**Kick-off: police patrol robot for airport terminals**

The airport police need a patrol robot that covers the halls between foot patrols, watches crowds and gives passengers a way to reach an officer. We will build 20 a year.

**What it must do**
- Patrol at 1.5 m/s for 6 hours, then recharge itself at a dock.
- Turn round inside a 1.6 m circle and cross steps of 15 mm at lift doors.
- See and record all round. One zoom camera must also look over a standing crowd from at least 2.0 m, and get there from travelling height within a minute. It must face any direction within 3 s and aim from 20° below the horizon to 80° above.
- Offer a call point, a text sign facing forward, a screen facing aft, sound, warning lights and a lockable place for small kit.

**Limits**
- Travelling: at most 1,150 mm long, 1,100 mm wide and 1,900 mm high.
- At most 200 kg. One person must be able to push it away when it is dead.
- Indoor use only, on hard, dry floors, among children and luggage.

**People**
- From full speed it must stop within 600 mm, before it reaches anyone ahead.
- Emergency stops to ISO 13850, within reach of an officer walking behind.
- Passengers will sit on any seat-height ledge deeper than 150 mm: 700 N. They will lean on anything at elbow height: 300 N.
- Nobody's hand may be crushed by a moving part.

**Who makes it**
We are a builder of special vehicles with our own assembly hall and electronics bench. Our regular suppliers cover casting, machining, plastics moulding and forming, printing, sheet metal, welding, extrusions, rubber, coating and circuit boards.

---

**What the terminal asks of it**

1. **Working loads.** I design to 160 kg, or 392 N a wheel. The hard cases are turning on the spot on a grippy floor, a 15 mm step, a 700 N sitter on the deck and a hand under the descending camera.

**Getting about**

2. **Four driven wheels, steered by skidding.** A steered axle on a 500 mm wheelbase, at 35° of lock, turns about a point 714 mm from the rear axle's middle, so it can't stay inside a 1.6 m circle. Two driven wheels with castors can, but a 125 mm castor needs a push of 0.86 of its load at a 15 mm step. Driven 400 mm tyres climb by themselves: 392 N × 76 mm = 30 N m. The price of skidding is torque and tyre wear.

3. **Wheel torque.** On the spot, at a friction of 0.8, each wheel needs 0.8 × 392 N × 250/358 × 0.2 m = 44 N m. A 1.27 N m motor through a 40:1 planetary reducer gives 1.27 × 40 × 0.94 = 48 N m, and 71 at peak. The reducer is rated at 110. At 72 rpm the tyres run at 1.5 m/s. A 1 N m brake behind the motor holds 40 N m at the wheel; at the wheel itself it would have to be 40 times stronger.

4. **Axle.** The wheel's middle plane lies 4.5 mm outside the outer 6205 bearing's centre. Weight and skidding together load that bearing with 446 + 1,902 = 2,350 N, against a static rating near 7.8 kN. The sleeve's 6 × 6 key sees 7,100 N on 55 mm², or 129 MPa, at peak torque. Each drive bolts in from outside as one unit on six M8 screws.

5. **Chassis.** A folded tub of 3 mm S235 carries the battery; a 250 mm wide keel of 2 mm sheet below it encloses the motors' inner ends. Opposite drives end 20 mm apart. Four 8 mm heels, welded under the keel and its bulkheads, reach out between the tyres to catch the robot if a push tips it. They end 25 mm above the floor, which clears a 15 mm step, and lie below the floor scanner's plane. A bolted profile frame would need separate floors and motor mounts. The pneumatic tyres are the only suspension.

**Stopping before people**

6. **Look, then touch.** A safety scanner looks out under the bumper, 145 mm above the floor, with a field reaching 700 mm ahead. Stopping takes 1.5 × 0.13 s + 1.5²/(2 × 0.34 g) = 530 mm. Backing it up are a pressure-sensitive edge and a sprung bumper on two arms, which trips a switch after 3 of its 20 degrees.

7. **Creep where the scanner can't see.** In reversing, turning on the spot, docking or with the camera raised, the drivers hold 0.075 m/s. Driving straight, it then stops in 0.075 × 0.13 s + 0.075²/(2 × 0.34 g) = 10.6 mm. On the spot the corners, 700 mm out, travel 10.6 × 700/358 = 21 mm, within the 28 mm that the bumper's corners have left. At 0.15 m/s they would travel 45 mm, too far for the bumper, and the drivers have a single creep limit. The price is that half a turn on the spot takes 15 s.

8. **A dead robot.** One key-locked lever lifts all four brakes through two cables. A switch behind the lever cuts the wheel drives.

**Raising the eye**

9. **One tube on a screw.** The tower has room for a square column 755 mm long, so a single 30 mm tube gives 600 mm of lift. A three-stage telescope would add joints and play. A belt or winch would need a brake; a Tr16 × 4 screw and a worm gear lock themselves. The motor gives 2 N m × 2π/4 mm × 0.32 = 1,000 N, far above the mast's weight, at 13 mm/s.

10. **The hand.** The screw only pushes. If the mast lands on a hand, the screw climbs up to 20 mm in its bearing, and a switch ends the descent after 5. The hand then bears only mast and screw, an estimated 37 N. A rising mast is cut off at 150 N.

11. **Pan and tilt.** Small steppers drive toothed belts. Bringing about 1 kg of 78 mm radius to 100°/s in 0.1 s takes 0.05 N m; pan gives 0.28 continuously. The tilting ball is balanced by two steel pins, so 0.055 N m is enough. A slip ring lets the head turn without end. Six fixed cameras in a ring below look out on all sides.

**A body that people sit on**

12. **Skins on a frame.** Four 30 mm slotted posts carry two equipment trays and the upper "wing". The large covers are vacuum formed from ABS with a 3 mm wall: at 20 a year, injection tools for a 960 mm cover make no sense. Forming asks for draft (3° on the deck's walls) and rounded edges.

13. **Seats.** A 3 mm skin can't bear a sitter, so 5 mm aluminium plates lie under the deck's front and rear. At the front, 700 N on a corner flap's edge gives 700 × 124 / 833 mm³ = 104 MPa at its crease, against a yield of about 190. At the rear, a 400 mm span sees about 90 MPa and sags 7 mm.

**How the families are made**
- Chassis and bumper: S235, mostly laser-cut and folded, then welded and powder coated.
- Flat plates: laser-cut 6061, anodised. The folded front seat plate is 5052, which bends without cracking.
- Axles, hubs and housings: turned; the axles' bearing seats are ground.
- Mast foot and sliders: milled.
- Hood, camera ring, head and nose brackets: sintered PA12, which needs no tool for hollow shapes.

**Bought in**
- Motors, reducers, brakes, tyres and rims.
- A 51.2 V, 30 Ah battery, motor drivers, safety controller and converter.
- Scanners, cameras, computer, router, screen, sign, lamps and sounders.

**Wires**
- The wheel motors' leads stay in the chassis. Signal cables climb the frame to a board on the left tray.
- Two trunks run round the deck's rim, with a splice at each sonar and lamp.
- A coiled lead round the mast feeds the head and lies inside its cap and the camera ring's well when down.
- The drivers draw at most 40 A and the rest 7 A, behind a 60 A fuse.
- There are no hoses.

**Order of assembly**
1. Weld and coat the chassis; fit brake release, drives, charging strips, drivers, scanner and battery.
2. Fit the deck plate with posts, power gear and mast, then skirts and seat plates. Lower the deck cover over the posts.
3. Hang the trays; fit scanner shelf, wing, hood, sign and camera ring.
4. Build up the camera head.
5. Fit side, rear and nose covers, end plates, bumper and wheels.

For service the battery slides out at the rear, the front plate uncovers the drivers, and the nose comes off with two screws reached through its scanner slot.

**Against the brief**
The model that follows still lacks the safety edges at tail, flanks and front heels, finger guards at the wheel arches and a castor for moving it dead. They hold up its release.
- Length 1,027, width 992, height 1,708 mm (1,724 at most, with the lens tilted up), against 1,150, 1,100 and 1,900: met without the edges.
- Turning circle 1.40 m over the guards: met, before the edges are added.
- 15 mm step: the lowest flaps clear the floor by 23 mm, the heels by 25 mm, and the torque suffices; to be tested.
- 1.5 m/s: met. Six hours: 1,536 Wh / 230 W = 6.7 h when new, but 5.3 h with a fifth of the capacity lost to age: not shown. The mean load has to be measured and the battery sized to it. Recharging: two contact strips under the front take the current; docking is to be tested.
- All-round view: six recorded cameras 60° apart; their overlap is to be tested.
- Lens at 2,250 mm after 46 s: met. Half a turn in about 2 s, tilt from −22° to 90°: met.
- Stop in 530 mm, against 600: met by calculation if the rear wheels stay down. At 0.34 g that allows a centre of mass 250/0.34 = 735 mm high, but only 588 if it lies 50 mm forward; to be measured and tested.
- Mass: 160 kg is my budget, but adding up the pieces gives about 187. That is under 200, but by too little to count as met on an estimate. Turning then asks 51 N m, which is above the rating and below the peak; beyond 174 kg the motors' heat has to be worked out, or stronger ones chosen. To be weighed with the edges.
- Pushing it by hand: brakes release; the drag of four reducers is to be tested. Steering it is another matter: skidding the rear tyres takes 627 N × 500/726 = 432 N sideways at the tail, too much to ask of one person. It needs a castor that lifts them.
- Emergency stops: two, both facing aft; assessment to ISO 13850 to be done.
- Sitting: to be tested. The side ledges, 87 mm deep, have no plate.
- Leaning: 300 N on a rear wing corner sinks it an estimated 6 mm; to be tested. Pushed lengthwise at 1.1 m, 332 N m stands against 392 N m of weight, a thin margin. If it starts to tip, the heels touch down after 9°, by then 150 mm beyond the wheels' contact points. Even with the centre of mass 700 mm up and 50 mm off the middle, more than I expect, 1,570 N × 270 mm = 424 N m then stands against 300 N × 1.2 m = 360 N m. That holds it at rest, or once the push lets up. A push kept up all the way brings 300 N × 177 mm − 1,570 N × 24.7 mm = 14 J onto the heels, and 1.5 J is enough to carry it over them. Only with the centre of mass within (392 − 332) N m / 1,570 N = 38 mm of the middle does 300 N not tip it at all; where it lies has to be measured before release. A toe under the bumper can meet a front heel before the shin meets the edge, so these heels need an edge of their own; to be tested at creep speed.
- Hands: missed at the wheels, where the skirts' arches narrow to 8 mm from the tyres and can draw in a finger; they need guards. The rest is to be tested.
- Call point, sign, screen, sound, lights and locker: met. The locker is shallow, about 60 mm.

A weak spot I can't accept: behind and beside the robot there is no safety-rated sensor. The sonars see a leg but not a foot, so only creep speed protects there (about 0.5 J). Pressure-sensitive edges must run low along tail and flanks, guards included because the bumper can't yield sideways, meet a shoe before a tyre or a heel does and stop the wheels. They must give more than the 24 mm that a corner on the 1.6 m circle creeps on (10.6 × 800/358); their room within that circle and the 1,100 mm width has to be worked out.

A weak spot I accept: seams and doors aren't sealed, which confines it to indoor use.

design.py (build123d, millimetres) builds the pieces and their assembly, and ends with product, the parts list, where each made piece names the folder of its shop programs. Part 1 of 6:

FILE: design.py
"""Police patrol robot: skid-steered base, faceted body, lifting mast and pan-tilt camera.

X points forward, Y left, Z up."""
import math
from functools import cache

from build123d import *


SIDES = (1, -1)  # left, right
CLEAR = {2: 2.4, 3: 3.4, 4: 4.5, 5: 5.5, 6: 6.6, 8: 9, 10: 11, 12: 13.5}  # clearance holes
PITCH = {2: 0.4, 3: 0.5, 4: 0.7, 5: 0.8, 6: 1, 8: 1.25, 10: 1.5, 12: 1.75, 16: 2}
RIVET_HOLE = 4.3
WELD_NUT, WELD_HOLE = {4: (9, 3.5, 0.65), 5: (10, 4, 0.7), 12: (19, 10, 1.4)}, {4: 6, 5: 7, 12: 14.8}  # DIN 929: flats, height, pilot; its hole
SEAT_UNDER, SEAT_PLAY, SEAT_OVER, GLUE_PLAY = 0.02, 0.01, 0.01, 0.3  # bearing seats N7, H7 and k6: one ring of each is tight; bonded seats in sintered nylon
M3_WASHER, M4_WASHER, INSERT = (3.2, 7, 0.5), (4.3, 9, 0.8), (3, 4, 4)
PILOT, SMALL_PILOT = 3.3, 2.3  # for 4.2 and 2.9 screws in plastic


def both(*points):
    """Each (x, y) on the left, then on the right."""
    return [(x, s * y) for s in SIDES for x, y in points]


def closed(half):
    """A symmetric outline from its left half."""
    return [*half, *[(x, -y) for x, y in reversed(half)]]


def grid(across, along, x=0, y=0):
    return [(x + i * across / 2, y + j * along / 2) for i in SIDES for j in SIDES]


def circle(radius, count, start=0):
    turns = [math.radians(start + k * 360 / count) for k in range(count)]
    return [(radius * math.cos(t), radius * math.sin(t)) for t in turns]


def tan(degrees):
    return math.tan(math.radians(degrees))


def wall(a, b, z, lean):
    """The face on the line a-b at height z, leaning in by `lean`; it looks to the left of a-b, and its Y points up."""
    along = Vector(b[0] - a[0], b[1] - a[1]).normalized()
    return Plane(((a[0] + b[0]) / 2, (a[1] + b[1]) / 2, z), x_dir=-along, z_dir=(-along.Y, along.X, tan(lean)))


def facet(a, b, c):
    """The face through three corners, counter-clockwise from outside."""
    return Plane(a, z_dir=(Vector(b) - Vector(a)).cross(Vector(c) - Vector(a)))


def opposite(face):
    """The same face on the robot's other side."""
    flip = lambda v: (v.X, -v.Y, v.Z)
    return Plane(flip(face.origin), x_dir=flip(face.x_dir), z_dir=flip(face.z_dir))


# Wheels
WHEELBASE, TRACK, TYRE_D, TYRE_W = 500, 716, 400, 150
AXLE_Z = TYRE_D / 2
BEAD_R, LIP_R = 101.5, 113  # 8 inch rim
TREAD_BLOCKS, SPOKES = 44, 8
WHEEL_STUDS = circle(50, 4, 45)  # four M10 on a 100 circle

# Wheel drive, along the axle from the axle plate's outer face
AXLE_PLATE_Y, AXLE_PLATE_T = 249, 8
WHEEL_S = TRACK / 2 - AXLE_PLATE_Y
SPIGOT_D, HOUSING_D, HOUSING_FLANGE, HOUSING_NOSE_D, HOUSING_L = 100, 136, 12, 68, 124
SPIGOT_PLAY = 0.3  # in the axle plate, which is bored before it is welded
HOUSING_SCREWS, REDUCER_SCREWS, REDUCER_THREAD = circle(59, 6, 30), circle(44.5, 4), 14
MOTOR_SCREWS, BRAKE_SCREWS, ENCODER_SCREWS = circle(35, 4, 45), circle(33, 3, 30), circle(23, 2)
AXLE_BEARING = (25, 52, 15, 33.6)  # 6205: bore, outside, width, inner ring
BEARING_S = (64, 97)
HUB_S = BEARING_S[1] + AXLE_BEARING[2]
CIRCLIP_GROOVE = (55, 2.15)  # DIN 472 for a 52 bore
SEAL_D, SEAL_W = 40, 7
HUB_D, HUB_FLANGE, HUB_PILOT_D, HUB_L = 124, (14, 24), 58, 36
CAP_GROOVE_D, CAP_GROOVE = 56.8, (36.5, 38.5)
RIM_S, RIM_DISC = HUB_S + HUB_FLANGE[1], 10
AXLE_S, AXLE_END_D, AXLE_COLLAR_D, AXLE_THREAD = (30, 176), 20, 31, 16
AXLE_SHOULDER, AXLE_NECK = BEARING_S[0] + AXLE_BEARING[2], (HUB_S + HUB_L - 2, HUB_S + HUB_L + 2)
SLEEVE_S, SLEEVE_D, SLEEVE_L = -3, 36, 65.5
HUB_KEY, SLEEVE_KEY = (8, 7, 25, 4), (6, 6, 28, 3.5)  # DIN 6885: width, height, length, depth in the shaft
HUB_KEY_S, SLEEVE_KEY_S, SLEEVE_SCREW_S, PLUG_HOLE = 130, (13, 46.5), (21, 46.5), 7
REDUCER_S, MOTOR_S, BRAKE_S, ENCODER_S = -AXLE_PLATE_T, -93, -189, -221
REDUCER_D, REDUCER_RATIO, CLAMP_SCREW = 80, 40, (9.5, MOTOR_S + 11)
RELEASE_S, RELEASE_R, RELEASE_SWING = ENCODER_S + 16, 68, 6  # each brake's hand release: pivot, height of the cable's eye, degrees

# Chassis
PLATE_T, SHEET_T, BULKHEAD_T, GUARD_T = 3, 2, 5, 4
TUB_X, TUB_Y, TUB_Z, TUB_H, TUB_LIP = (-438, 462), 255, 315, 200, 36
FLOOR_Z = TUB_Z + PLATE_T
KEEL_X, KEEL_Y, KEEL_Z = 337, 125, 120
WEB_X = WHEELBASE - KEEL_X
DECK_BOLTS = both(*[(x, 233) for x in (-380, -130, 130, 390)])
REAR_PLATE_H = (116, 83)
END_SCREW_IN, END_SCREW_EDGE, END_PLAY = 20, 24, 0.8
KEEL_BOLTS, KEEL_SCREWS, KEEL_PLUG = [(s * 78, 205) for s in SIDES], [(s * 32, 202) for s in SIDES], (0, 240)
KEEL_LEAD, SMALL_GROMMET = (-85, 150), (17, 10)
HEEL_Y, HEEL_T, HEEL_TIP = 116, 8, (428, 25)  # the tip's x, z: it touches down when the robot has tipped by 9 degrees
EYE_AT, EYE_SCREWS, EYE_HOLE, EYE_D = [(s * 178, 158) for s in SIDES], [(-15, 0), (15, 0)], (0, -20), 18
BATTERY, BATTERY_FOOT, RAIL_PLAY = (300, 340, 170), (12, 14), 2
BATTERY_SCREW, BATTERY_LUG, WEDGE, WEDGE_T = (188, 42), (176, 208, 230), (170, 20), 8  # y, z; inner edge, foot, outer edge; length, flare
RELEASE_AT, HANDLE_SWING, HANDLE_NECK = (-295, 450), 60, 19  # x, z on the right wall
HANDLE_OUT, RELEASE_LOCK_AT, RELEASE_LOCK_D = 14, (0, 26), 12  # the lever turns only with the key in its lock
RELEASE_SWITCH_AT, RESTART_AT = (RELEASE_AT[0] - 58, RELEASE_AT[1]), (-246, 470)  # the lever covers the switch with the brakes on, and leaves it after 9 degrees
RELEASE_SWITCH_GAP = 1  # on the zinc lever the switch reaches 1.6
FLOOR_WINDOW, FLOOR_WINDOWS = (135, 220, 20), [(s * 80, 0) for s in SIDES]  # under the battery, closed by the keel
DRUM_R, DRUM_GROOVES_Y = 14, (-226, -232)  # both cables leave the drum on its rising side
RELEASE_FLOOR_Y, RELEASE_HOLE, SHEATH_D = DRUM_GROOVES_Y[0], 9, 5  # the release cables' way down
RELEASE_FLOOR_HOLES = [(s * WHEELBASE / 2, RELEASE_FLOOR_Y) for s in SIDES]
CHARGE_X, CHARGE_T, STRIP_T = 402, 10, 8
CHARGE_SCREWS, STRIP_AT, STRIP_SCREWS, STRIP_TERMINAL = grid(60, 236), [(-20, 0), (20, 0)], both((0, 70)), (0, -40)
DRIVER_AT, CHARGE_GUARD_AT, PAD_T = (290, 420), (-20, 420), 6  # x, z on the side walls

# Skirts and bumper
SKIRT_Y, SKIRT_LEAN, SKIRT_Z = 354, 7, 55
SKIRT_X, SKIRT_FOOT_X, SKIRT_ARCH_R = 232, 88, 216
SKIRT_SCREWS = [(x, 338) for x in (-200, 200)]
STAY_SCREWS, STAY_RIVETS, FLAP_SCREWS = [(-10, 226), (10, 226)], [(-10, -222), (10, -222)], [(-40, -440), (40, -440)]
STRUT_Z, STRUT_SCREWS, STRUT_RIVETS = 132, [(-10, 150), (10, 150)], [(-10, -405), (10, -405)]
BAR_X, BAR_Z, BAR, BAR_Y = 510, 197, 30, 390
BAR_TOP = BAR_Z + BAR / 2
# The bumper hangs on two arms and swings back wherever it is pushed: after its switch trips, 31 are left at the bar and 28 at the guards
PIVOT, BUMPER_SWING, SWING_STOP_R = (445, 292), 20, 47
HANGER_Y, ARM_T, ARM_GAP = 220, 8, 3
ARM_Y = HANGER_Y + ARM_T + ARM_GAP
SHOULDER_SCREW = (12, 12, 10, 16)  # ISO 7379: shoulder, its length, thread, its length
BUSH = (16, 10, 22, 2)  # outside, length, flange, flange thickness
BUMPER_SWITCH_AT, BUMPER_SWITCH_L, BUMPER_SWITCH_GAP = (368, 265), 46, 1.8
SPRING_X, SPRING_Y, SPRING_Z = KEEL_X + BULKHEAD_T, ARM_Y + ARM_T / 2, 205
SPRING_D, SPRING_WIRE, SPRING_COILS, SPRING_FREE, SPRING_L, SPRING_PEG_L = 26, 2.5, 11, 105, 88, 14
GUARD_X, GUARD_Y, GUARD_Z, GUARD_R = (310, BAR_X + BAR / 2), (350, 470), (55, BAR_TOP), 75
GUARD_LINE = [(GUARD_X[1], GUARD_Y[0]), (GUARD_X[1], GUARD_Y[1]), (GUARD_X[0], GUARD_Y[1])]  # its inner face
GUARD_BOLTS_Y, GUSSET_BOLTS_Y = (358, 373), (318, 342)
TOE_R, TOE_Z, TOE_LEAN, TOE_TOP = 22, 47, 15, 112  # the guard's soft foot
NUT_BLOCK, NUT_BLOCK_R, NUT_BLOCK_Y = 25, 1.5, (308, 382)
NUT_BLOCK_PLAY = (BAR - NUT_BLOCK) / 2 - SHEET_T  # the bolts draw it into the upper front corner
FLOOR_SCANNER_AT, FLOOR_SCANNER_SCREWS, BRACKET_SCREWS = (395, 0, 80), grid(50, 94), [(s * 45, 145) for s in SIDES]

# Deck
WALL, EDGE_R, TRIM_R, DRAFT = 3, 7, 10, 3  # formed covers
DECK_Z, DECK_PLATE_T, DECK_TOP, DECK_BROW = TUB_Z + TUB_H, 5, 633, 594
BASE_Z = DECK_Z + DECK_PLATE_T
DECK_PLAN = closed([(-476, 232), (-351, 367), (357, 367), (484, 246)])
DECK_WALLS = [wall(a, b, DECK_Z, DRAFT) for a, b in zip(DECK_PLAN, DECK_PLAN[1:] + DECK_PLAN[:1])]
DECK_SLOPE = 15
DECK_OPENING = closed([(-260, 180), (150, 180), (270, 100)])
CLEAT_POSTS, DECK_SCREWS = both((-190, 205), (150, 205)), both((-20, 205), (285, 150))
DECK_POSTS, CLEAT_SPACER, CLEAT_WEB = CLEAT_POSTS + DECK_SCREWS, (6.4, 12, 5), 6
LEDGE_Z, LEDGE_POSTS, LEDGE_SINK = DECK_TOP - WALL - DECK_PLATE_T, both((-428, 200), (-274, 210)), 14
BROW_POSTS, BROW_REAR, BROW_SIDE, BROW_FLAP, BROW_CORNER, BROW_RELIEF = both((195, 283), (302, 181), (185, 190)), 130, 340, 128, 200, 3
BROW_WINDOW, POST_HOLE, SEAT_POSTS = (44, 64, 15), 14, LEDGE_POSTS + BROW_POSTS
WIDE_WASHER = (6.4, 18, 1.6)
HATCH_W, HATCH_H = 280, 87
NOTCH_W, NOTCH_H, NOTCH_LEAN, NOTCH_R, NOTCH_X = 136, 48, 20, 8, 464  # it widens downward; X of its back wall
NOTCH_LINE = [(s * (NOTCH_W / 2 + (NOTCH_H - v) * tan(NOTCH_LEAN)), v) for s, v in ((-1, -20), (-1, NOTCH_H), (1, NOTCH_H), (1, -20))]
HATCH_SCREWS, MOUNT_SCREWS = both((-455, 100)), both((425, 60))
SONARS = [DECK_WALLS[k].location * Pos(s * u, v) for k, u, v in ((1, 235, 62), (3, 200, 44), (5, 235, 62), (7, 181, 62)) for s in SIDES]
CORNER_LAMPS = [DECK_WALLS[k].location * Pos(0, v) for k, v in ((0, 62), (2, 46), (4, 46), (6, 62))]
FRONT_CAMERA = DECK_WALLS[3].location * Pos(0, 61)
SONAR_D, FRONT_CAMERA_D = 19, 14
DEPTH_CAMERA_AT = (NOTCH_X - 24, 0, 545)
FAN_Y, FAN, FAN_SCREWS = 297, 80, grid(71.5, 71.5)
GROMMETS, GROMMET_D = [(-300, 185), (235, 60), (235, -20), (-335, -192), (-225, 172)], 40

# Lamps: length, height, depth, corner radius, pitch of the two screws, rows, LEDs in a row
CORNER_LAMP, BLINKER, WORK_LAMP = (100, 32, 10, 15, 70, 1, 6), (126, 40, 8, 5, 100, 2, 6), (142, 28, 12, 4, 110, 1, 8)
LEAD_HOLE, STEM_HOLE = 10, 12.5

# Frame
POST, POST_X, POST_Y, WING_PLATE_Z = 30, (-244, 92), 122, 1050
POST_SLOT, POST_LIP, POST_CORE, POST_THREAD, POST_L = 8, 2.2, 6.8, 20, WING_PLATE_Z - BASE_Z
POSTS = both(*[(x, POST_Y) for x in POST_X])
FRAME_Y, FRAME_REAR, FRAME_FRONT = POST_Y + POST / 2, POST_X[0] - POST / 2, POST_X[1] + POST / 2
WING_PLATE_TOP = WING_PLATE_Z + DECK_PLATE_T
TRAY_Z, TRAY_T = (700, 940), 5
TRAY_Y = FRAME_Y + TRAY_T
TRAY_SCREWS = [(x, z) for x in POST_X for z in (720, 920)]
BODY_BOARD, BODY_BOARD_AT, BOARD_T, BOARD_HOLE = (240, 150, 3), (-76, 825), 1.6, 3.2
BODY_BOARD_HOLES = [(x, y) for x in (-114, 0, 114) for y in (-69, 69)]
LOCKER_BACK_Z, LOCKER_STANDOFF, LOCKER_SCREWS = (648, 956), 60, [(x, z) for x in POST_X for z in (742, 898)]
TRAY_WINDOWS = {1: ((86, 112, 12), [(x, 830) for x in (-148, -4)]), -1: ((84, 180, 12), [(x, 820) for x in (-126, -26)])}

# Body
TOWER_Y, SHOULDER_Z, GAP = 140, 1108, 0.5
REAR_X = FRAME_REAR - WALL
NOSE_LEAN, NOSE_FOOT, NOSE_FLAT, NOSE_DEPTH, NOSE_TOP = 24, (480, 0, 595), 35, 119, 1140
NOSE = Plane(NOSE_FOOT, x_dir=(0, 1, 0), z_dir=(1, 0, tan(NOSE_LEAN)))
SLOT_Z, SLOT_Y, SLOT_R, CALL_BUTTON_Z, CALL_BUTTON_D = (742, 772), 122, 6, 944, 22.25
NOSE_RIB_Z, NOSE_RIB_H = (672, 850), 20
NOSE_SEAT_X, NOSE_SCREWS = 254, [(s * 92, sum(SLOT_Z) / 2) for s in SIDES]  # reached through the scanner's slot
NOSE_CLEAT_Y, NOSE_CLEAT_H, NOSE_CLEAT_MOUTH, NOSE_CLEAT_T = (82, 130), 84, 40, 5
SCANNER_X, SCANNER_SCREWS = 353, both((0, 22))
POD_Y, POD_TOP, POD_LEAN = 274, 972, 2
POD_FRONT_X, POD_REAR = (320, 212), [(REAR_X, 215), (-232, POD_Y)]
POD_FACE = wall((-1, POD_Y), (1, POD_Y), DECK_TOP, POD_LEAN)
DOOR_W, DOOR_H, DOOR_GAP, DOOR_X, DOOR_RISE = 234, 228, 2, -52, 150
DOOR = Plane(POD_FACE.from_local_coords((-DOOR_X, DOOR_RISE)), x_dir=(1, 0, 0), z_dir=POD_FACE.z_dir)  # its Y points down
LOCK_AT, KNOB_AT, LOCK_D, LOCK_FLATS = (95, -46), (95, 4), 19, 16
HINGE_PIVOT, HINGE_Y, HINGE_W = (-DOOR_W / 2 - 20, -11), (-80, 80), 36
SIDE_SCREW = (POST_X[1], 1035)
BEZEL_Y, BEZEL_Z, BEZEL_DEPTH, REAR_R = 194, (712, 957), 26, 4
SCREEN_W, SCREEN_H, SCREEN_Z = 356, 182, 856
SCREEN_SCREWS = grid(100, 100)  # VESA 100
SCREEN_PLATE_SCREWS = grid(2 * POST_Y, 100)
GAUGE_AT, GAUGE = (-145, 738), (42, 24)
REAR_SCREWS = [(s * POST_Y, z) for s in SIDES for z in (672, 978)]
REAR_SEAM_Y, REAR_SEAM_Z = 178, (DECK_TOP - 3, BEZEL_Z[0] - 10)  # the sides of the panel under the screen
SEAM_D, SEAM_DEPTH = 3, 0.6

# Wing
WING_Z, WING_SEAM, WING_KINK_X, WING_TAIL_Z = 992, 1054, -240, 1045
WING_PLAN = closed([(-476, 150), (-467, 314), (-422, 360), (WING_KINK_X, 355), (-8, 317)])
WING_NOTCH = closed([(-238, TOWER_Y - 8), (-60, TOWER_Y - 8), (-50, TOWER_Y + 1), (20, TOWER_Y + 1)])
WING_THROAT = closed([(REAR_X - 1, TOWER_Y + 1), (20, TOWER_Y + 1)])
WING_BROW, WING_CHIN = wall(*WING_PLAN[4:6], WING_SEAM, 12), wall(*WING_PLAN[4:6], WING_SEAM, -DRAFT)
BLINKERS = [WING_BROW.location * Pos(s * 238, 25) for s in SIDES]
WORK_LAMPS = [WING_CHIN.location * Pos(s * 230, -38) for s in SIDES]
ANTENNAS, ANTENNA_D, ANTENNA_HOLE = both((-350, 238)), 148, 16.5
WING_BOSSES, WING_SPACERS = both((-425, 130), (-418, 308), (-262, 320), (-80, 185)), both((-222, 305), (-75, 285))
WING_BOSS_R, DRIVER_HOLE, WING_BOSS_L = 20, 14, SHOULDER_Z - WALL - WING_PLATE_TOP
WING_WASHER, WING_WINDOW, WING_WINDOWS = (5.3, 15, 1.2), (56, 100, 20), [(-392, 0), *both((-385, 228))]
SPEAKERS, SPEAKER, SPEAKER_SCREWS = both((-150, 255)), 78, grid(62, 62)
SOUND_SLOTS, SOUND_SLOT = [(x + dx, y) for x, y in SPEAKERS for dx in (-32, -16, 0, 16, 32)], (8, 70, 3.5)
COWL_X, COWL, COWL_SCREWS, COWL_LEAN = -362, (104, 120, 58), both((18, 38)), 25
SIREN_X, SIREN_SCREWS, COWL_HOLE_X, COWL_HOLE_D = -330, both((0, 34)), COWL_X + 10, 56
REAR_CAMERA_X = -442

# Hood, sign, collar and camera ring
HOOD_X, HOOD_TOP = (-250, 11), 1200
HOOD_SLOPE = wall((HOOD_X[0], -1), (HOOD_X[0], 1), SHOULDER_Z, 40)
STOP_WELL, STOP_HOLE = HOOD_SLOPE.location * Pos(0, 60), 22.3
STOP_WELL_DEPTH, STOP_WELL_MOUTH = 34, (86, 60, 15)
STOP_FRAME, STOP_FRAME_SCREWS = (108, 84, 6), grid(94, 70)
HOOD_VENT = (-195, 1146)  # x, z on each side
HOOD_POSTS, HOOD_POST_Z, HOOD_POST_L = grid(80, 80), WING_PLATE_TOP + DECK_PLATE_T, 130
SIGN_X, SIGN_Y, SIGN_TOP, SIGN, SIGN_Z = 47, 206, 1250, (382, 94), 1193
SIGN_SCREWS = [(s * y, z) for y, z in ((85, 1165), (150, 1222)) for s in SIDES]
SIGN_LEAD, SIGN_LEAD_D = (-48, 1150), 24
MICROPHONE_AT = (-178, 1127)
MAST_X = -76
COLLAR_R, COLLAR_FOOT_R, RING_Z, RING_H, RING_R, PAD_R = 85, 66, 1282, 103, 124, 133
RING_SCREWS, RING_LID_SCREWS = circle(76, 3, 30), circle(94, 3, 90)
RING_CAMERAS, RING_CAMERA_Z, RING_CAMERA_R, RING_CAMERA_SCREWS = 6, 55, 104, both((0, 18))
WELL_R, WELL_DEPTH = 60, 44

STROKE, SCREW_D, SCREW_LEAD = 600, 16, 4
FOOT_Z, FOOT, FOOT_R, FOOT_SPIGOT, FOOT_BORE = 570, (84, 104, 12), 6, 25, 24
FOOT_SPACERS, WORM_SCREWS = grid(60, 86), grid(66, 50)
FOOT_BEARING = (12, 28, 8, 17.1)  # 6001
COLUMN, COLUMN_WALL, SLIDER, SLIDER_R, SLIDER_L, SLIDER_THREAD = 45, 3, 38.6, 3, 65, 10
COLUMN_Z = FOOT_Z + FOOT[2]
CARRIER_Z = COLUMN_Z + FOOT_SPIGOT
COLUMN_L = FOOT_SPIGOT + STROKE + 2 * SLIDER_L
COLUMN_SCREW_X, COLUMN_SCREW_Z = 15, (9, COLUMN_L - SLIDER_L / 2)
MAST_D, MAST_WALL, MAST_L = 30, 2, 848
NUT_SCREW_Z, PLUG_SCREW_Z = 18, 12
STEADY = (8, 12)  # bore, length
FOOT_CLIP, STEADY_CLIP, SCREW_FLOAT = (9, 18.5, 1.1), (6, 12, 0.7), 20  # DIN 6799: groove, outside, thickness
SCREW_JOURNAL, SCREW_TAIL, WORM_PILOT = 36, 38, (FOOT_BORE - 0.04, 2)
TRAP_RING, TRAP_SWITCH, TRAP_GAP = (12.1, 20, 5), (8, 45), 0.8
MAGNET_Z, PLUNGER, PLUNGER_SEAT, PLUNGER_AT = 45, (5, 6), 4.9, [(s * 13.5, SLIDER_L / 2 + s * 4) for s in SIDES]
REED_Z, REED_SCREWS = (FOOT_SPIGOT + MAGNET_Z, FOOT_SPIGOT + MAGNET_Z + STROKE), [(-9, 0), (9, 0)]
JAW_SCREWS = HOOD_POSTS[::2]
PLUG_D, PLUG_FLANGE, PLUG_L, PLUG_SCREWS = 54, 7, 25, circle(21, 3, 30)
COIL_R, COIL_TURNS, COIL_D = 44, 3, 8
COIL_STEM = 16  # leaves 10.5 beyond the panel nut for the M12 plug's 9

# Head
HEAD_Z = CARRIER_Z + MAST_L + PLUG_FLANGE
HEAD_TOP = HEAD_Z + DECK_PLATE_T
CAP_R, CAP_Z, CAP_H = 106, 1389, 86
BASE_R, BASE_FOOT_R, BASE_H, BASE_SCREWS = 86, 73, 98, circle(63, 4, 45)
TURRET_R, TURRET_Z, DOME_Z, TILT_Z = 78, 1570, 1635, 1650
BALL_R, BALL_Y, BALL_SPLIT, LENS_D, LENS_X = 58, 35, -28, 56, 68
TURRET_SCREWS, TURRET_SCREW_Z = (55, 180, 305), 11
PAN_SPACERS, PAN_DECK_Z = grid(50, 86), HEAD_TOP + 60
PAN_TOP = PAN_DECK_Z + DECK_PLATE_T
PAN_BEARING, TILT_BEARING = (25, 37, 7, 28.8), (12, 21, 5, 14.9)  # 6805, 6801
PAN_HOUSING_L, PAN_HOUSING_SCREWS, YOKE_SCREWS = 30, circle(25.5, 3, 60), circle(21, 3)
PAN_FLANGE, SPINDLE_L, SPINDLE_BORE, SPINDLE_FLANGE = 4, 65, 16, 6
BELT_PITCH, MOTOR_TEETH, PAN_TEETH, TILT_TEETH = 2, 16, 80, 60  # GT2
PAN_MOTOR_X, TILT_MOTOR_AT, BELT_SETTING = 47.6, (-42, -64), 1.5  # each motor slides this far to tension its belt
PAN_MOTOR, TILT_MOTOR = (35, 28, 26, 3, 22, 5, 24), (20, 38, 16, 2, 15, 4, 17)  # side, length, hole pitch, thread, pilot, shaft, its length
CHEEK_Y = (BALL_Y + 1, BALL_Y + 7)
TRUNNION_Y, TRUNNION_SCREW_Y, TRUNNION_SCREW_X, TRUNNION_BORE = (23, 60), 29, -9.5, TILT_BEARING[0] + 0.03
TILT_RANGE, TILT_STOP_R, TILT_HOME_AT = (-22, 90), 24, (0, 27)
BALANCE_PIN, BALANCE_AT = (10, 40), both((-38, 27.5))
TRUNNION_COLLAR = (CHEEK_Y[1] - TRUNNION_Y[0], CHEEK_Y[1] - TRUNNION_Y[0] + 2.5)
HEAD_BOARD, HEAD_BOARD_X, HEAD_BOARD_HOLES = (40, 80, 8), -50, both((0, 35))
HOME_AT, PAN_WIRE_HOLES = (45, -42), both((0, 59))
STAND_H, STAND_SCREWS, SLIP_RING_SCREWS = 31, both((0, 41)), both((0, 11))
ZOOM_SCREWS, ZOOM_SOCKET, BALL_SCREWS = [(22, -10), (22, 10)], (-40, -10, 0), both((0, 38))

# Bought electronics: size, and each socket as (plug, x, side); side 1 is the upper edge, -1 the lower, 0 the lid
PLUGS = {"RJ45": (14, 13.5, 13), "USB-A": (16.5, 8.5, 12), "HDMI": (20.5, 10.5, 9), "SMA": (8.5, 8.5, 4), "XT90": (22, 11, 10), "MR60": (19.5, 8.5, 8),
         "SB50": (36, 16.5, 15), "XT60": (16, 8.7, 8), "USB-C": (12.4, 7, 6.5), "JST PH 2": (6, 4.7, 4.5), "JST PH 3": (8, 4.7, 4.5), "JST GH 6": (9.2, 4.4, 3.5),
         "Micro-Fit 2x1": (7.4, 7.4, 6), **{f"Micro-Fit 2x{n}": (3 * n + 1.4, 7.4, 6) for n in (2, 3, 4, 5, 12)}}
UNITS = {
    "Computer": ((200, 130, 56), {"screen": ("HDMI", -84, -1), "audio": ("USB-A", -56, -1), "power": ("Micro-Fit 2x3", -28, -1), "lan": ("RJ45", 0, -1),
                                  "imu": ("USB-A", 28, -1), "depth": ("USB-A", 56, -1), "scanner": ("RJ45", 84, -1)}),
    "Video recorder": ((230, 100, 36), {**{f"ring{k + 1}": ("SMA", -105 + 12 * k, 1) for k in range(RING_CAMERAS)}, "head": ("RJ45", 60, 1), "rear": ("SMA", 100, 1),
                                        "front": ("SMA", -100, -1), "router": ("RJ45", -60, -1), "lan": ("RJ45", 0, -1), "power": ("Micro-Fit 2x1", 100, -1)}),
    "Router": ((100, 80, 30), {"left": ("SMA", -35, 1), "right": ("SMA", -10, 1), "lan": ("RJ45", 25, -1), "power": ("Micro-Fit 2x1", -25, -1)}),
    "Amplifier": ((100, 80, 34), {"speakers": ("Micro-Fit 2x2", -25, 1), "microphone": ("Micro-Fit 2x1", 25, 1), "audio": ("USB-A", 25, -1), "power": ("Micro-Fit 2x1", -25, -1)}),
    "Motor driver": ((190, 100, 32), {"rear motor": ("MR60", -78, 0), "rear feedback": ("Micro-Fit 2x5", -50, 0), "front feedback": ("Micro-Fit 2x5", -20, 0),
                                      "front motor": ("MR60", 10, 0), "bus": ("Micro-Fit 2x4", 42, 0), "power": ("XT90", 76, 0)}),
    "Inertial unit": ((44, 44, 22), {"data": ("USB-A", 0, -1)}),
    "Safety controller": ((100, 80, 45), {"signals": ("Micro-Fit 2x12", -25, -1), "keys": ("Micro-Fit 2x3", 15, -1)}),
    "Charge guard": ((60, 100, 24), {"battery": ("XT60", 0, 1), "dock": ("XT60", 0, -1)}),
}
EAR, EAR_T = 14, 3
TRAY_UNITS = {"Computer": (-1, -76, 855, 1), "Video recorder": (-1, -76, 835, -1), "Router": (1, -150, 840, -1), "Amplifier": (1, -2, 840, -1)}  # side, x, z, facing out
IMU_AT, SAFETY_AT = (170, 0), (115, 292)
# Power gear on the deck plate: place, size, and its M6 studs along Y
POWER = {"Main fuse": ((-385, 150), (30, 70, 22), (20, -20)), "Isolator": ((-290, 296), (50, 70, 56), (20, -20)), "Contactor": ((-385, -135), (46, 56, 56), (15, -15)),
         "Body fuse": ((-315, -60), (30, 70, 22), (-20, 20)), "Minus bar": ((-315, 75), (24, 90, 18), (33, 11, -11, -33)),
         "Converter": ((-215, -48), (64, 74, 32), (-24, 0, 24))}
ISOLATOR_KEY_D = 22
# Sockets of the two boards: family, and the nets from pin 1
CAN, ETHERNET = ["CANH", "CANL"], ["TXP", "TXN", "RXP", "RXN"]
PAN_COILS, TILT_COILS = ([f"{axis}_{end}" for end in ("A1", "A2", "B2", "B1")] for axis in ("PAN", "TILT"))
DRIVE_CAN, SONAR_BUS = ["DRIVE_CANH", "DRIVE_CANL"], ["+12V_LIN", "GND", "LIN"]
DRIVER_BUS = ["+24V_DRIVE", "GND", "STO1", "STO2", "FAST", *DRIVE_CAN]
EDGE_NETS, SWITCH_NETS, SCANNER_NETS = ["EDGE1", "EDGE2"], ["+24V_SAFE", "BUMP2", "GND", "BUMP1"], ["+24V_SAFE", "FIELD1", "GND", "FIELD2", "FAST", "SLOW"]
RELEASE_NETS, RESTART_NETS = ["+24V_SAFE", "BRAKED2", "GND", "BRAKED1"], ["+24V_SAFE", "RESTART"]
RIM_NETS = [*SONAR_BUS, "+24V_DECK", "MARKER", "+24V_DECK", "MARKER"]
HEAD_NETS = ["+12V", "GND", "+12V_RUN", "GND", *CAN]
M12_SUPPLY = (1, 3)  # plus and minus of an A-coded sensor plug, IEC 60947-5-2
BODY_SOCKETS = {
    "J1": ("XT60", ["GND", "+24V"]),
    "J2": ("PHD", [*DRIVER_BUS, *DRIVER_BUS, *EDGE_NETS, *SWITCH_NETS, *SCANNER_NETS]),
    "J3": ("PHD", ["COIL", "GND", "TEST1", "MIRROR", "+24V_DECK", "GND", "+24V_DECK", "GND", "SEATED", "MAY_LOWER", "MAST_DOWN", "+24V_SAFE", "GND", "SEATED"]),
    "J4": ("PH", RIM_NETS),
    "J5": ("Micro-Fit", ["MAST_A", "MAST_B", "+5V", "GND", "HALL_A", "HALL_B"]),
    "J6": ("Micro-Fit", ["+24V_PC", "GND", *CAN, *DRIVE_CAN, "+24V_VIDEO", "GND"]),
    "J7": ("Micro-Fit", ["+24V_VIDEO", "GND", "+24V_AUX", "GND"]),
    "J8": ("XH", ["+24V_AUX", "GND", *SONAR_BUS]),
    "J9": ("PH", ["+24V_AUX", "GND", "CALL", "GND"]),
    "J10": ("XH", [net for load in ("FLASH_L", "FLASH_R", "WORK", "WORK", "SIREN") for net in ("+24V_LAMP", load)]),
    "J11": ("XH", ["+24V_LAMP", "GND", *CAN, "TEST1", "STOP1", "TEST2", "STOP2"]),
    "J12": ("PH", [*HEAD_NETS, "+24V_SAFE", "MAY_RAISE", "MAST_UP"]),
    "J13": ("Micro-Fit", ["+24V_SAFE", "GND", "TEST1", "TEST2", "STOP1", "STOP2", "MAST_DOWN", "MIRROR", "SONARS_CLEAR", "ASK_CREEP", "COIL",
                          "RUN", "+24V_MOVE", *EDGE_NETS, "BUMP1", "BUMP2", "FIELD1", "FIELD2", "STO1", "STO2", "FAST", "SLOW", "AIM"]),
    "J14": ("PH", RIM_NETS),
    "J15": ("PH", [*CAN, "GND"]),
}
HEAD_SOCKETS = {
    "J1": ("PH", HEAD_NETS),
    "J2": ("GH", ["+12V", "GND", "+5V", "GND", "TILT_HOME", *TILT_COILS]),
    "J3": ("GH", PAN_COILS),
    "J4": ("GH", ["+5V", "GND", "PAN_HOME"]),
}


def unit_screws(name):
    width, height, _ = UNITS[name][0]
    return grid(width + EAR, height - 30) if height > 90 else [(s * (width + EAR) / 2, 0) for s in SIDES]


def gear_screws():
    """Of all that stands on the deck plate."""
    power = [(x, y + s * (size[1] + EAR) / 2) for (x, y), size, _ in POWER.values() for s in SIDES]
    return power + shifted(unit_screws("Inertial unit"), *IMU_AT) + shifted(unit_screws("Safety controller"), *SAFETY_AT)


def shifted(points, x=0, y=0):
    return [(u + x, v + y) for u, v in points]


# ---------------------------------------------------------------- features

def block(x, y, z, mode=Mode.ADD):
    """A box between three pairs of limits; a single number is a half width."""
    spans = [sorted(v) if isinstance(v, tuple) else (-v, v) for v in (x, y, z)]
    with Locations(tuple((a + b) / 2 for a, b in spans)):
        Box(*(b - a for a, b in spans), mode=mode)


def boss(d, z0, z1, at=((0, 0),), on=Plane.XY, mode=Mode.ADD):
    with Locations(*[on.location * Pos(x, y, (z0 + z1) / 2) for x, y in at]):
        Cylinder(d / 2, abs(z1 - z0), mode=mode)


def bore(d, z0, z1, at=((0, 0),), on=Plane.XY):
    boss(d, z0, z1, at, on, Mode.SUBTRACT)


def tapped(d, mouth, end, at=((0, 0),), on=Plane.XY):
    """A blind thread from mouth to end, drilled two pitches deeper."""
    bore(d, mouth, end, at, on)
    bore(d - PITCH[d], end, end + math.copysign(2 * PITCH[d], end - mouth), at, on)


def receptacle(plug, mouth):
    """A socket in a bought unit, with its contact carrier."""
    width, height, depth = PLUGS[plug]
    extrude(panel(width, height, 0.5, on=mouth), -depth, mode=Mode.SUBTRACT)
    extrude(panel(width / 2, 1.2, 0.5, on=mouth.offset(-depth)), depth - 0.5)


def outline(points, radius=0, on=Plane.XY):
    area = sum(a[0] * b[1] - a[1] * b[0] for a, b in zip(points, [*points[1:], points[0]]))
    with BuildSketch(on) as sketch:
        Polygon(*(points if area > 0 else points[::-1]), align=None)
        if radius:
            fillet(sketch.vertices(), radius)
    return sketch.sketch


def panel(width, height, radius, at=((0, 0),), on=Plane.XY):
    with BuildSketch(on) as sketch:
        with Locations(*at):
            RectangleRounded(width, height, radius)
    return sketch.sketch


def hexagon(flats, z=0):
    with BuildSketch(Plane.XY.offset(z)) as sketch:
        RegularPolygon(flats / 2, 6, major_radius=False)
    return sketch.sketch


def turn(profile, mode=Mode.ADD):
    """Revolves (radius, z) corners about Z."""
    revolve(outline(profile, on=Plane.XZ), Axis.Z, mode=mode)


def beside(line, distance):
    """The open line moved to its left."""
    ways = [(Vector(b) - Vector(a)).normalized() for a, b in zip(line, line[1:])]
    moved = []
    for corner, before, after in zip(line, [ways[0], *ways], [*ways, ways[-1]]):
        mitre = (before + after) / (1 + before.dot(after))
        moved.append((corner[0] - mitre.Y * distance, corner[1] + mitre.X * distance))
    return moved


def folded(line, thickness, on=Plane.XY, radius=None):
    """The section of a sheet bent along this middle line; the inside radius is one thickness unless given."""
    inner = radius or thickness
    left, right = beside(line, thickness / 2), beside(line, -thickness / 2)
    with BuildSketch(on) as section:
        add(outline(right + left[::-1]))
        for k in range(1, len(line) - 1):
            turns_left = (Vector(line[k]) - Vector(line[k - 1])).cross(Vector(line[k + 1]) - Vector(line[k])).Z > 0
            for corner, inside in ((left[k], turns_left), (right[k], not turns_left)):
                fillet(section.vertices().sort_by_distance((*corner, 0))[0], inner if inside else inner + thickness)
    return section.sketch


def faceted(faces, inset=0, radius=0):
    """The solid behind all these faces, moved in by `inset`; its outermost edges have this radius."""
    with BuildPart() as body:
        Box(4000, 4000, 4000)
        for face in faces:
            split(bisect_by=face.offset(-(radius or inset)), keep=Keep.BOTTOM)
        if radius:
            offset(amount=radius - inset, kind=Kind.ARC)
    return body.part


def level(z, way=1):
    return Plane((0, 0, z), x_dir=(1, 0, 0), z_dir=(0, 0, way))


def lamp_holes(place, lamp):
    bore(CLEAR[3], -2 * WALL, 1, [(s * lamp[4] / 2, 0) for s in SIDES], Plane(place))
    bore(LEAD_HOLE, -2 * WALL, 1, on=Plane(place))


# ---------------------------------------------------------------- standard parts

CAP_HEADS = {2: (3.8, 1.5), 3: (5.5, 2.5), 4: (7, 3), 5: (8.5, 4), 6: (10, 5), 8: (13, 6), 10: (16, 8)}  # head, key
BUTTON_HEADS = {3: (5.7, 2), 4: (7.6, 2.5), 5: (9.5, 3), 6: (10.5, 4), 8: (14, 5)}


@cache
def make_cap_screw(d, length):
    head, key = CAP_HEADS[d]
    with BuildPart() as screw:
        turn([(0, -length), (d / 2, -length), (d / 2, 0), (head / 2, 0), (head / 2, d), (0, d)])
        extrude(hexagon(key, d), -d / 2, mode=Mode.SUBTRACT)
    return screw.part


@cache
def make_button_screw(d, length):
    head, key = BUTTON_HEADS[d]
    high = 0.55 * d
    with BuildPart() as screw:
        turn([(0, -length), (d / 2, -length), (d / 2, 0), (head / 2, 0), (0.46 * head, 0.4 * high), (0.24 * head, high), (0, high)])
        extrude(hexagon(key, high), -0.7 * high, mode=Mode.SUBTRACT)
    return screw.part


@cache
def make_sunk_screw(d, length):
    with BuildPart() as screw:
        turn([(0, -length), (d / 2, -length), (d / 2, -0.62 * d), (1.12 * d, 0), (0, 0)])
        extrude(hexagon(BUTTON_HEADS[d][1]), -0.45 * d, mode=Mode.SUBTRACT)
    return screw.part


@cache
def make_tapping_screw(d, length):
    high = 0.8 * d
    with BuildPart() as screw:
        turn([(0, -length), (0.1 * d, -length), (d / 2, 0.8 * d - length), (d / 2, 0), (0.95 * d, 0), (0.95 * d, 0.6 * high), (0.6 * d, high), (0, high)])
        block(0.45 * d, 0.1 * d, (high / 2, high), Mode.SUBTRACT)
        block(0.1 * d, 0.45 * d, (high / 2, high), Mode.SUBTRACT)
    return screw.part


@cache
def make_hex_bolt(d, length, flats, head):
    with BuildPart() as bolt:
        extrude(hexagon(flats), head)
        boss(d, -length, 0)
    return bolt.part


@cache
def make_nut(d, flats, height, collar=0):
    with BuildPart() as nut:
        extrude(hexagon(flats), height)
        if collar:
            boss(0.9 * flats, height, height + collar)
        bore(d, 0, height + collar)
    return nut.part


@cache
def make_weld_nut(d):
    flats, height, pilot = WELD_NUT[d]
    with BuildPart() as nut:
        extrude(hexagon(flats), height)
        boss(WELD_HOLE[d] - 0.05, -pilot, 0)
        bore(d, -pilot, height)
    return nut.part


@cache
def make_dome_nut():
    with BuildPart() as nut:
        boss(15.2, 0, 20)
        fillet(nut.edges().sort_by(Axis.Z)[-1], 7)
        extrude(hexagon(16), 8)
        bore(10, 0, 12)
    return nut.part


@cache
def make_ring(inside, outside, height):
    with BuildPart() as ring:
        boss(outside, 0, height)
        if inside:
            bore(inside, 0, height)
    return ring.part


def make_inner_ring(bearing):
    return make_ring(bearing[0], bearing[3], bearing[2])


def make_outer_ring(bearing):
    return make_ring(bearing[3] + 0.6, bearing[1], bearing[2])


@cache
def make_circlip():
    r = CIRCLIP_GROOVE[0] / 2
    with BuildPart() as clip:
        with BuildSketch():
            Circle(r)
            with Locations((0, -1)):
                Circle(r - 3.7, mode=Mode.SUBTRACT)
            with Locations(*[(s * 6.3, -23) for s in SIDES]):
                Circle(2.6)
                Circle(1.25, mode=Mode.SUBTRACT)  # for the pliers
            Rectangle(8, 2 * r, align=(Align.CENTER, Align.MAX), mode=Mode.SUBTRACT)
        extrude(amount=2)
    return clip.part


@cache
def make_e_clip(groove, outside, thickness):
    with BuildPart() as clip:
        add(make_ring(groove, outside, thickness))
        block((0, outside), 0.42 * groove, thickness, Mode.SUBTRACT)
    return clip.part


@cache
def make_clinch_nut():
    with BuildPart() as nut:
        turn([(3, -0.9), (4.35, -0.9), (4.35, 0), (5.5, 0), (5.5, 4), (3, 4)])
    return nut.part


@cache
def make_insert():
    with BuildPart() as insert:
        boss(INSERT[1], -INSERT[2], 0)
        bore(INSERT[0], -INSERT[2], 0)
    return insert.part


@cache
def make_rivet(grip):
    with BuildPart() as rivet:
        with BuildSketch(Plane.XZ):
            with BuildLine():
                RadiusArc((0, 2.4), (3.5, 0), 3.8)
                Polyline((3.5, 0), (2, 0), (2, -grip), (3.5, -grip))
                RadiusArc((3.5, -grip), (0, -grip - 2.4), 3.8)
                Line((0, -grip - 2.4), (0, 2.4))
            make_face()
        revolve(axis=Axis.Z)
    return rivet.part


@cache
def make_standoff(d, flats, length, stud):
    """Male below, female above."""
    with BuildPart() as standoff:
        extrude(hexagon(flats), length)
        boss(d, -stud, 0)
        bore(d, length - min(2.5 * d, length - 1), length)
    return standoff.part


@cache
def make_slot_nut():
    with BuildPart() as nut:
        block(8, 6, (-3.8, 0))
        block(8, POST_SLOT / 2 - 0.1, (-5.6, 1.2))
        with Locations((5.3, 0, -4.8)):
            Sphere(2)  # sprung ball, which keeps the nut where it is put
        bore(5, -6, 2)
    return nut.part


@cache
def make_shoulder_screw():
    d, length, thread, reach = SHOULDER_SCREW
    with BuildPart() as screw:
        turn([(0, -reach), (thread / 2, -reach), (thread / 2, 0), (d / 2 - 0.03, 0), (d / 2 - 0.03, length), (9, length), (9, length + 9), (0, length + 9)])
        extrude(hexagon(6, length + 9), -5, mode=Mode.SUBTRACT)
    return screw.part


@cache
def make_dowel(d, length):
    with BuildPart() as dowel:
        boss(d, 0, length)
        chamfer(dowel.edges().filter_by(GeomType.CIRCLE), d / 10)
    return dowel.part


@cache
def make_key(key):
    """Lies along Z, from its seat at X = 0 outward."""
    with BuildPart() as part:
        with BuildSketch(Plane.YZ):
            SlotOverall(key[2], key[0], rotation=90)
        extrude(amount=key[1])
    return part.part


@cache
def make_grommet(hole, inside, grip):
    with BuildPart() as grommet:
        boss(hole + 6, 0, 2)
        boss(hole, -grip, 0)
        boss(hole + 1.6, -grip - 2, -grip)
        bore(inside or hole - 4, -grip - 2, 2 if inside else 0)
    return grommet.part


@cache
def make_tie_mount():
    with BuildPart() as mount:
        extrude(panel(20, 20, 2), 1.5)
        block(5, 4, (1.5, 5))
        block(3, 4, (1.5, 3.5), Mode.SUBTRACT)
    return mount.part


# ---------------------------------------------------------------- wheel and drive

@cache
def make_tyre():
    r, w = TYRE_D / 2, TYRE_W / 2
    bead, seat = w - 9, BEAD_R - 2  # the bead is stretched onto the rim
    with BuildPart() as tyre:
        with BuildSketch(Plane.XZ):
            with BuildLine():
                Polyline((LIP_R + 6, bead - 9), (seat, bead - 12), (seat, bead), (LIP_R, bead))
                ThreePointArc((LIP_R, bead), (r - 50, w), (r - 20, w - 4))
                ThreePointArc((r - 20, w - 4), (r - 8, w - 11), (r - 3, w - 23))
                ThreePointArc((r - 3, w - 23), (r, 0), (r - 3, 23 - w))
                ThreePointArc((r - 3, 23 - w), (r - 8, 11 - w), (r - 20, 4 - w))
                ThreePointArc((r - 20, 4 - w), (r - 50, -w), (LIP_R, -bead))
                Polyline((LIP_R, -bead), (seat, -bead), (seat, 12 - bead), (LIP_R + 6, 9 - bead))
                ThreePointArc((LIP_R + 6, 9 - bead), (r - 50, 7 - w), (r - 15, 22 - w))
                Line((r - 15, 22 - w), (r - 15, w - 22))
                ThreePointArc((r - 15, w - 22), (r - 50, w - 7), (LIP_R + 6, bead - 9))
            make_face()
            with Locations(*[(r, z) for z in (-42, -14, 14, 42)]):
                Rectangle(14, 5, mode=Mode.SUBTRACT)  # tread grooves
        revolve(axis=Axis.Z)
        with PolarLocations(r, TREAD_BLOCKS):
            with Locations(*[Location((-3, 0, s * 60), (s * 20, 0, 0)) for s in SIDES]):
                Box(12, 4, 26, mode=Mode.SUBTRACT)  # shoulder sipes
    return tyre.part


@cache
def make_rim():
    bead = TYRE_W / 2 - 9
    disc = RIM_S - WHEEL_S
    with BuildPart() as rim:
        half = [(BEAD_R - 7, bead - 20), (BEAD_R, bead - 15), (BEAD_R, bead), (LIP_R, bead), (LIP_R, bead + 4), (LIP_R - 2, bead + 6), (BEAD_R - 1, bead + 6), (BEAD_R - 4, bead + 2),
                (BEAD_R - 4, bead - 13), (BEAD_R - 11, bead - 18)]
        turn([*half, *[(r, -z) for r, z in reversed(half)]])
        boss(2 * BEAD_R - 18, disc, disc + RIM_DISC)
        with BuildSketch(Plane.XY.offset(disc)):
            with PolarLocations(0, SPOKES):
                add(outline([(61, -19), (82, -28), (88, 0), (82, 28), (61, 19)], 4))
            with PolarLocations(0, SPOKES // 2):
                add(outline([(37, -9), (70, -22), (70, 22), (37, 9)], 3))
        extrude(amount=RIM_DISC, mode=Mode.SUBTRACT)
        with BuildSketch(Plane.XY.offset(disc + RIM_DISC)):
            with PolarLocations(63, SPOKES, 180 / SPOKES):
                Rectangle(58, 7)
        extrude(amount=9)
        bore(HUB_PILOT_D + 0.1, disc, disc + RIM_DISC)
        bore(CLEAR[10], disc, disc + RIM_DISC, WHEEL_STUDS)
        bore(5, bead + 3, bead + 6, circle(BEAD_R + 4.5, 2 * SPOKES))
        boss(7, BEAD_R - 22, BEAD_R - 3, [(0, bead - 6)], Plane.YZ)  # valve
    return rim.part


@cache
def make_hub_cap():
    with BuildPart() as cap:
        boss(HUB_PILOT_D + 5, 0, 33)
        fillet(cap.edges().sort_by(Axis.Z)[-1], 6)
        bore(HUB_PILOT_D + 0.2, 0, 2.7)
        bore(HUB_PILOT_D - 1, 2.7, 4.3)  # snap bead
        bore(HUB_PILOT_D + 0.2, 4.3, 24)
        bore(HUB_PILOT_D - 10, 24, 31)
    return cap.part

def housing_profile():
    seat, groove = (AXLE_BEARING[1] + SEAT_PLAY) / 2, CIRCLIP_GROOVE[0] / 2
    spigot, flange, nose = (SPIGOT_D - SPIGOT_PLAY) / 2, HOUSING_D / 2, HOUSING_NOSE_D / 2
    return [(25.5, REDUCER_S), (spigot - 1, REDUCER_S), (spigot, REDUCER_S + 1), (spigot, 0), (flange - 0.5, 0), (flange, 0.5), (flange, HOUSING_FLANGE - 1), (flange - 1, HOUSING_FLANGE),
            (nose + 4, HOUSING_FLANGE), (nose, HOUSING_FLANGE + 4), (nose, HOUSING_L - 1), (nose - 1, HOUSING_L), (seat + 0.5, HOUSING_L), (seat, HOUSING_L - 1),
            (seat, HUB_S + CIRCLIP_GROOVE[1]), (groove, HUB_S + CIRCLIP_GROOVE[1]), (groove, HUB_S), (seat, HUB_S), (seat, BEARING_S[0]), (22, BEARING_S[0]),
            (22, REDUCER_S + 4), (25, REDUCER_S + 4), (25, REDUCER_S + 0.5)]


@cache
def make_bearing_housing():
    with BuildPart() as housing:
        turn(housing_profile())
        bore(CLEAR[8], 0, HOUSING_FLANGE, HOUSING_SCREWS)
        tapped(5, REDUCER_S, REDUCER_S + REDUCER_THREAD, REDUCER_SCREWS)
        bore(PLUG_HOLE, 0, HOUSING_NOSE_D, [(0, SLEEVE_SCREW_S[0])], Plane.YZ)  # way to the sleeve's set screw
    return housing.part


def axle_profile():
    end, seat, collar, thread = AXLE_END_D / 2 - 0.01, (AXLE_BEARING[0] + SEAT_OVER) / 2, AXLE_COLLAR_D / 2, AXLE_THREAD / 2
    shoulder, (neck, relief) = AXLE_SHOULDER, AXLE_NECK
    return [(0, AXLE_S[0]), (end - 1, AXLE_S[0]), (end, AXLE_S[0] + 1), (end, BEARING_S[0] - 1), (seat - 0.5, BEARING_S[0] - 1), (seat, BEARING_S[0]), (seat, shoulder), (collar, shoulder),
            (collar, BEARING_S[1]), (seat, BEARING_S[1]), (seat, neck - 1), (seat - 0.5, neck), (thread - 1.5, neck), (thread - 1.5, relief), (thread, relief),
            (thread, AXLE_S[1] - 1.5), (thread - 1.5, AXLE_S[1]), (0, AXLE_S[1])]


AXLE_KEYS = [(SLEEVE_KEY, AXLE_END_D / 2 - SLEEVE_KEY[3], SLEEVE_KEY_S[1]), (HUB_KEY, AXLE_BEARING[0] / 2 - HUB_KEY[3], HUB_KEY_S)]  # key, seat, middle


@cache
def make_axle():
    with BuildPart() as axle:
        turn(axle_profile())
        for key, seat, middle in AXLE_KEYS:
            add(Pos(seat, 0, middle) * make_key(key), mode=Mode.SUBTRACT)
    return axle.part


def hub_profile():
    hole, seal, flange, pilot = AXLE_BEARING[0] / 2 + 0.02, SEAL_D / 2, HUB_D / 2, HUB_PILOT_D / 2
    return [(hole + 0.5, 0), (16.5, 0), (16.5, 2.5), (seal - 0.8, 2.5), (seal, 4.5), (seal, HUB_FLANGE[0]), (flange - 1, HUB_FLANGE[0]), (flange, HUB_FLANGE[0] + 1),
            (flange, HUB_FLANGE[1] - 1), (flange - 1, HUB_FLANGE[1]), (pilot, HUB_FLANGE[1]), (pilot, CAP_GROOVE[0]), *[(CAP_GROOVE_D / 2, s) for s in CAP_GROOVE], (pilot, CAP_GROOVE[1]),
            (pilot, HUB_L + 5), (pilot - 1, HUB_L + 6), (pilot - 6, HUB_L + 6), (pilot - 6, HUB_L),
            (hole + 0.5, HUB_L), (hole, HUB_L - 0.5), (hole, 0.5)]


def keyway_reach(key, shaft):
    return shaft / 2 + key[1] - key[3] + 0.3


@cache
def make_hub():
    with BuildPart() as hub:
        turn(hub_profile())
        block((0, keyway_reach(HUB_KEY, AXLE_BEARING[0])), HUB_KEY[0] / 2, (0, HUB_L), Mode.SUBTRACT)
        bore(10, *HUB_FLANGE, WHEEL_STUDS)
    return hub.part


def sleeve_profile():
    hole, r = AXLE_END_D / 2, SLEEVE_D / 2
    return [(hole + 0.5, 0), (r - 1, 0), (r, 1), (r, SLEEVE_L - 1), (r - 1, SLEEVE_L), (hole + 0.5, SLEEVE_L), (hole, SLEEVE_L - 0.5), (hole, 0.5)]


@cache
def make_coupling_sleeve():
    with BuildPart() as sleeve:
        turn(sleeve_profile())
        block((0, keyway_reach(SLEEVE_KEY, AXLE_END_D)), SLEEVE_KEY[0] / 2, (0, SLEEVE_L), Mode.SUBTRACT)
        bore(5, 0, SLEEVE_D, [(0, s - SLEEVE_S) for s in SLEEVE_SCREW_S], Plane.YZ)
    return sleeve.part


@cache
def make_reducer_case():
    with BuildPart() as case:
        boss(SPIGOT_D - 2, REDUCER_S - 8, REDUCER_S)
        boss(49.96, REDUCER_S, REDUCER_S + 3)
        boss(REDUCER_D, MOTOR_S + 20, REDUCER_S - 8)
        extrude(panel(60, 60, 6, on=level(MOTOR_S)), 20)
        bore(25.4, REDUCER_S - 10, REDUCER_S + 3)
        bore(REDUCER_D - 14, MOTOR_S + 22, REDUCER_S - 10)
        bore(28.4, MOTOR_S, MOTOR_S + 22)
        bore(50, MOTOR_S, MOTOR_S + 3.5)
        bore(CLEAR[5], REDUCER_S - 8, REDUCER_S, REDUCER_SCREWS)
        bore(5, MOTOR_S, MOTOR_S + 12, MOTOR_SCREWS)
        bore(PLUG_HOLE, -30, 0, [CLAMP_SCREW], Plane.XZ)
    return case.part


@cache
def make_reducer_carrier():
    with BuildPart() as carrier:
        boss(REDUCER_D - 16, MOTOR_S + 48, REDUCER_S - 10.2)
        boss(25, REDUCER_S - 11, SLEEVE_S)
        boss(AXLE_END_D - 0.02, SLEEVE_S, AXLE_S[0] - 1)
        add(Pos(AXLE_KEYS[0][1], 0, SLEEVE_KEY_S[0]) * make_key(SLEEVE_KEY), mode=Mode.SUBTRACT)
    return carrier.part


@cache
def make_reducer_sun():
    with BuildPart() as sun:
        boss(28, MOTOR_S + 5, MOTOR_S + 23)
        boss(36, MOTOR_S + 22.2, MOTOR_S + 34)
        boss(12, MOTOR_S + 34, MOTOR_S + 47.8)
        bore(14, MOTOR_S + 5, MOTOR_S + 31)
        block((0, 14), 0.5, (MOTOR_S + 5, MOTOR_S + 18), Mode.SUBTRACT)  # slit clamping hub
        block((0, 14), 14, (MOTOR_S + 17, MOTOR_S + 18), Mode.SUBTRACT)
        bore(3, 0, 14, [CLAMP_SCREW], Plane.XZ)
        bore(CLEAR[3], -3, 0, [CLAMP_SCREW], Plane.XZ)
        bore(6, -14, -3, [CLAMP_SCREW], Plane.XZ)
    return sun.part


def motor_section():
    with BuildSketch() as section:
        Rectangle(60, 60)
        chamfer(section.vertices(), 17.5)
    return section.sketch


@cache
def make_motor_stator():
    """60 square flange, 50 pilot, 70 bolt circle."""
    with BuildPart() as case:
        with BuildSketch(level(BRAKE_S + 8)):
            add(motor_section())
        extrude(amount=MOTOR_S - BRAKE_S - 16)
        extrude(panel(60, 60, 6, on=level(MOTOR_S)), -8)
        boss(49.96, MOTOR_S, MOTOR_S + 3)
        boss(76, BRAKE_S, BRAKE_S + 8)
        block(10, (30, 38), (BRAKE_S + 12, BRAKE_S + 28))  # lead outlet
        bore(14.2, BRAKE_S, MOTOR_S + 3)
        bore(31, BRAKE_S + 10, MOTOR_S - 10)
        bore(CLEAR[5], MOTOR_S - 8, MOTOR_S, MOTOR_SCREWS)
        bore(9.5, BRAKE_S, BRAKE_S + 8, MOTOR_SCREWS)
        bore(4, BRAKE_S, BRAKE_S + 10, BRAKE_SCREWS)
    return case.part


@cache
def make_motor_seal():
    """Two halves close the keel round each motor, and keep spray off brake, encoder and battery"""
    with BuildPart() as seal:
        with BuildSketch():
            add(panel(56, 112, 2, [(28, 0)]))
            add(motor_section().scale(0.97), mode=Mode.SUBTRACT)
        extrude(amount=PLATE_T)
    return seal.part


@cache
def make_motor_rotor():
    with BuildPart() as rotor:
        boss(30, BRAKE_S + 10.2, MOTOR_S - 10.2)
        boss(14, BRAKE_S, MOTOR_S + 30)
        boss(10, ENCODER_S - 14, BRAKE_S)
        block(1.5, (0, 6.2), (BRAKE_S - 18, BRAKE_S - 6))  # key for the brake
    return rotor.part


@cache
def make_brake_body():
    with BuildPart() as body:
        boss(76, BRAKE_S - 5, BRAKE_S)
        boss(76, ENCODER_S, BRAKE_S - 10.7)
        boss(7, BRAKE_S - 11, BRAKE_S - 5, BRAKE_SCREWS)
        bore(19, ENCODER_S, BRAKE_S)
        bore(4.3, ENCODER_S, BRAKE_S, BRAKE_SCREWS)
        bore(3, ENCODER_S, ENCODER_S + 8, ENCODER_SCREWS)
        for s in SIDES:
            bore(5.1, s * 32, s * 38, [(0, RELEASE_S)], Plane.YZ)
    return body.part


@cache
def make_release_stirrup():
    """Rocks on two pins in the brake's body, and lifts the armature off the disc."""
    with BuildPart() as stirrup:
        boss(84, -4, 4)
        block(42, (-5, 42), 4, Mode.INTERSECT)
        block(6, (36, 44), 4)
        bore(78, -4, 4)
        for s in SIDES:
            boss(5, s * 32.2, s * 40, on=Plane.YZ)
        bore(5, -44, -36, on=Plane.XZ)
    return stirrup.part


@cache
def make_release_rod():
    """Screws into the stirrup once the drive is in the keel."""
    with BuildPart() as rod:
        boss(5, -4.5, 0)
        block(4, 4, (0, RELEASE_R - 39))
        bore(2, -4, 4, [(0, RELEASE_R - 44)], Plane.XZ)
    return rod.part


@cache
def make_release_case():
    """The cable drum lies inside the tub; Z = 0 is the wall's outer face."""
    with BuildPart() as case:
        extrude(panel(48, 66, 10, [(0, 5)], level(-PLATE_T)), -32)
        boss(HANDLE_NECK, -PLATE_T, 6)
        boss(RELEASE_LOCK_D, -PLATE_T, 0, [RELEASE_LOCK_AT])  # lock cylinder, which also keeps the case from turning
        extrude(panel(2, 7, 0.5, [RELEASE_LOCK_AT]), -12, mode=Mode.SUBTRACT)  # keyway
        bore(10.1, -20, 6)
        bore(30.4, -32, -20)
    return case.part


@cache
def make_release_drum():
    with BuildPart() as drum:
        boss(30, -31.8, -20)
        boss(10, -20, HANDLE_OUT)
        block(3.5, 3.5, (HANDLE_OUT, 19.8))
        bore(4, 10, 19.8)
    return drum.part


@cache
def make_release_handle():
    with BuildPart() as handle:
        extrude(panel(80, 18, 4, [(-30, 0)], level(HANDLE_OUT)), 6)
        block(3.55, 3.55, (HANDLE_OUT, 20), Mode.SUBTRACT)
    return handle.part
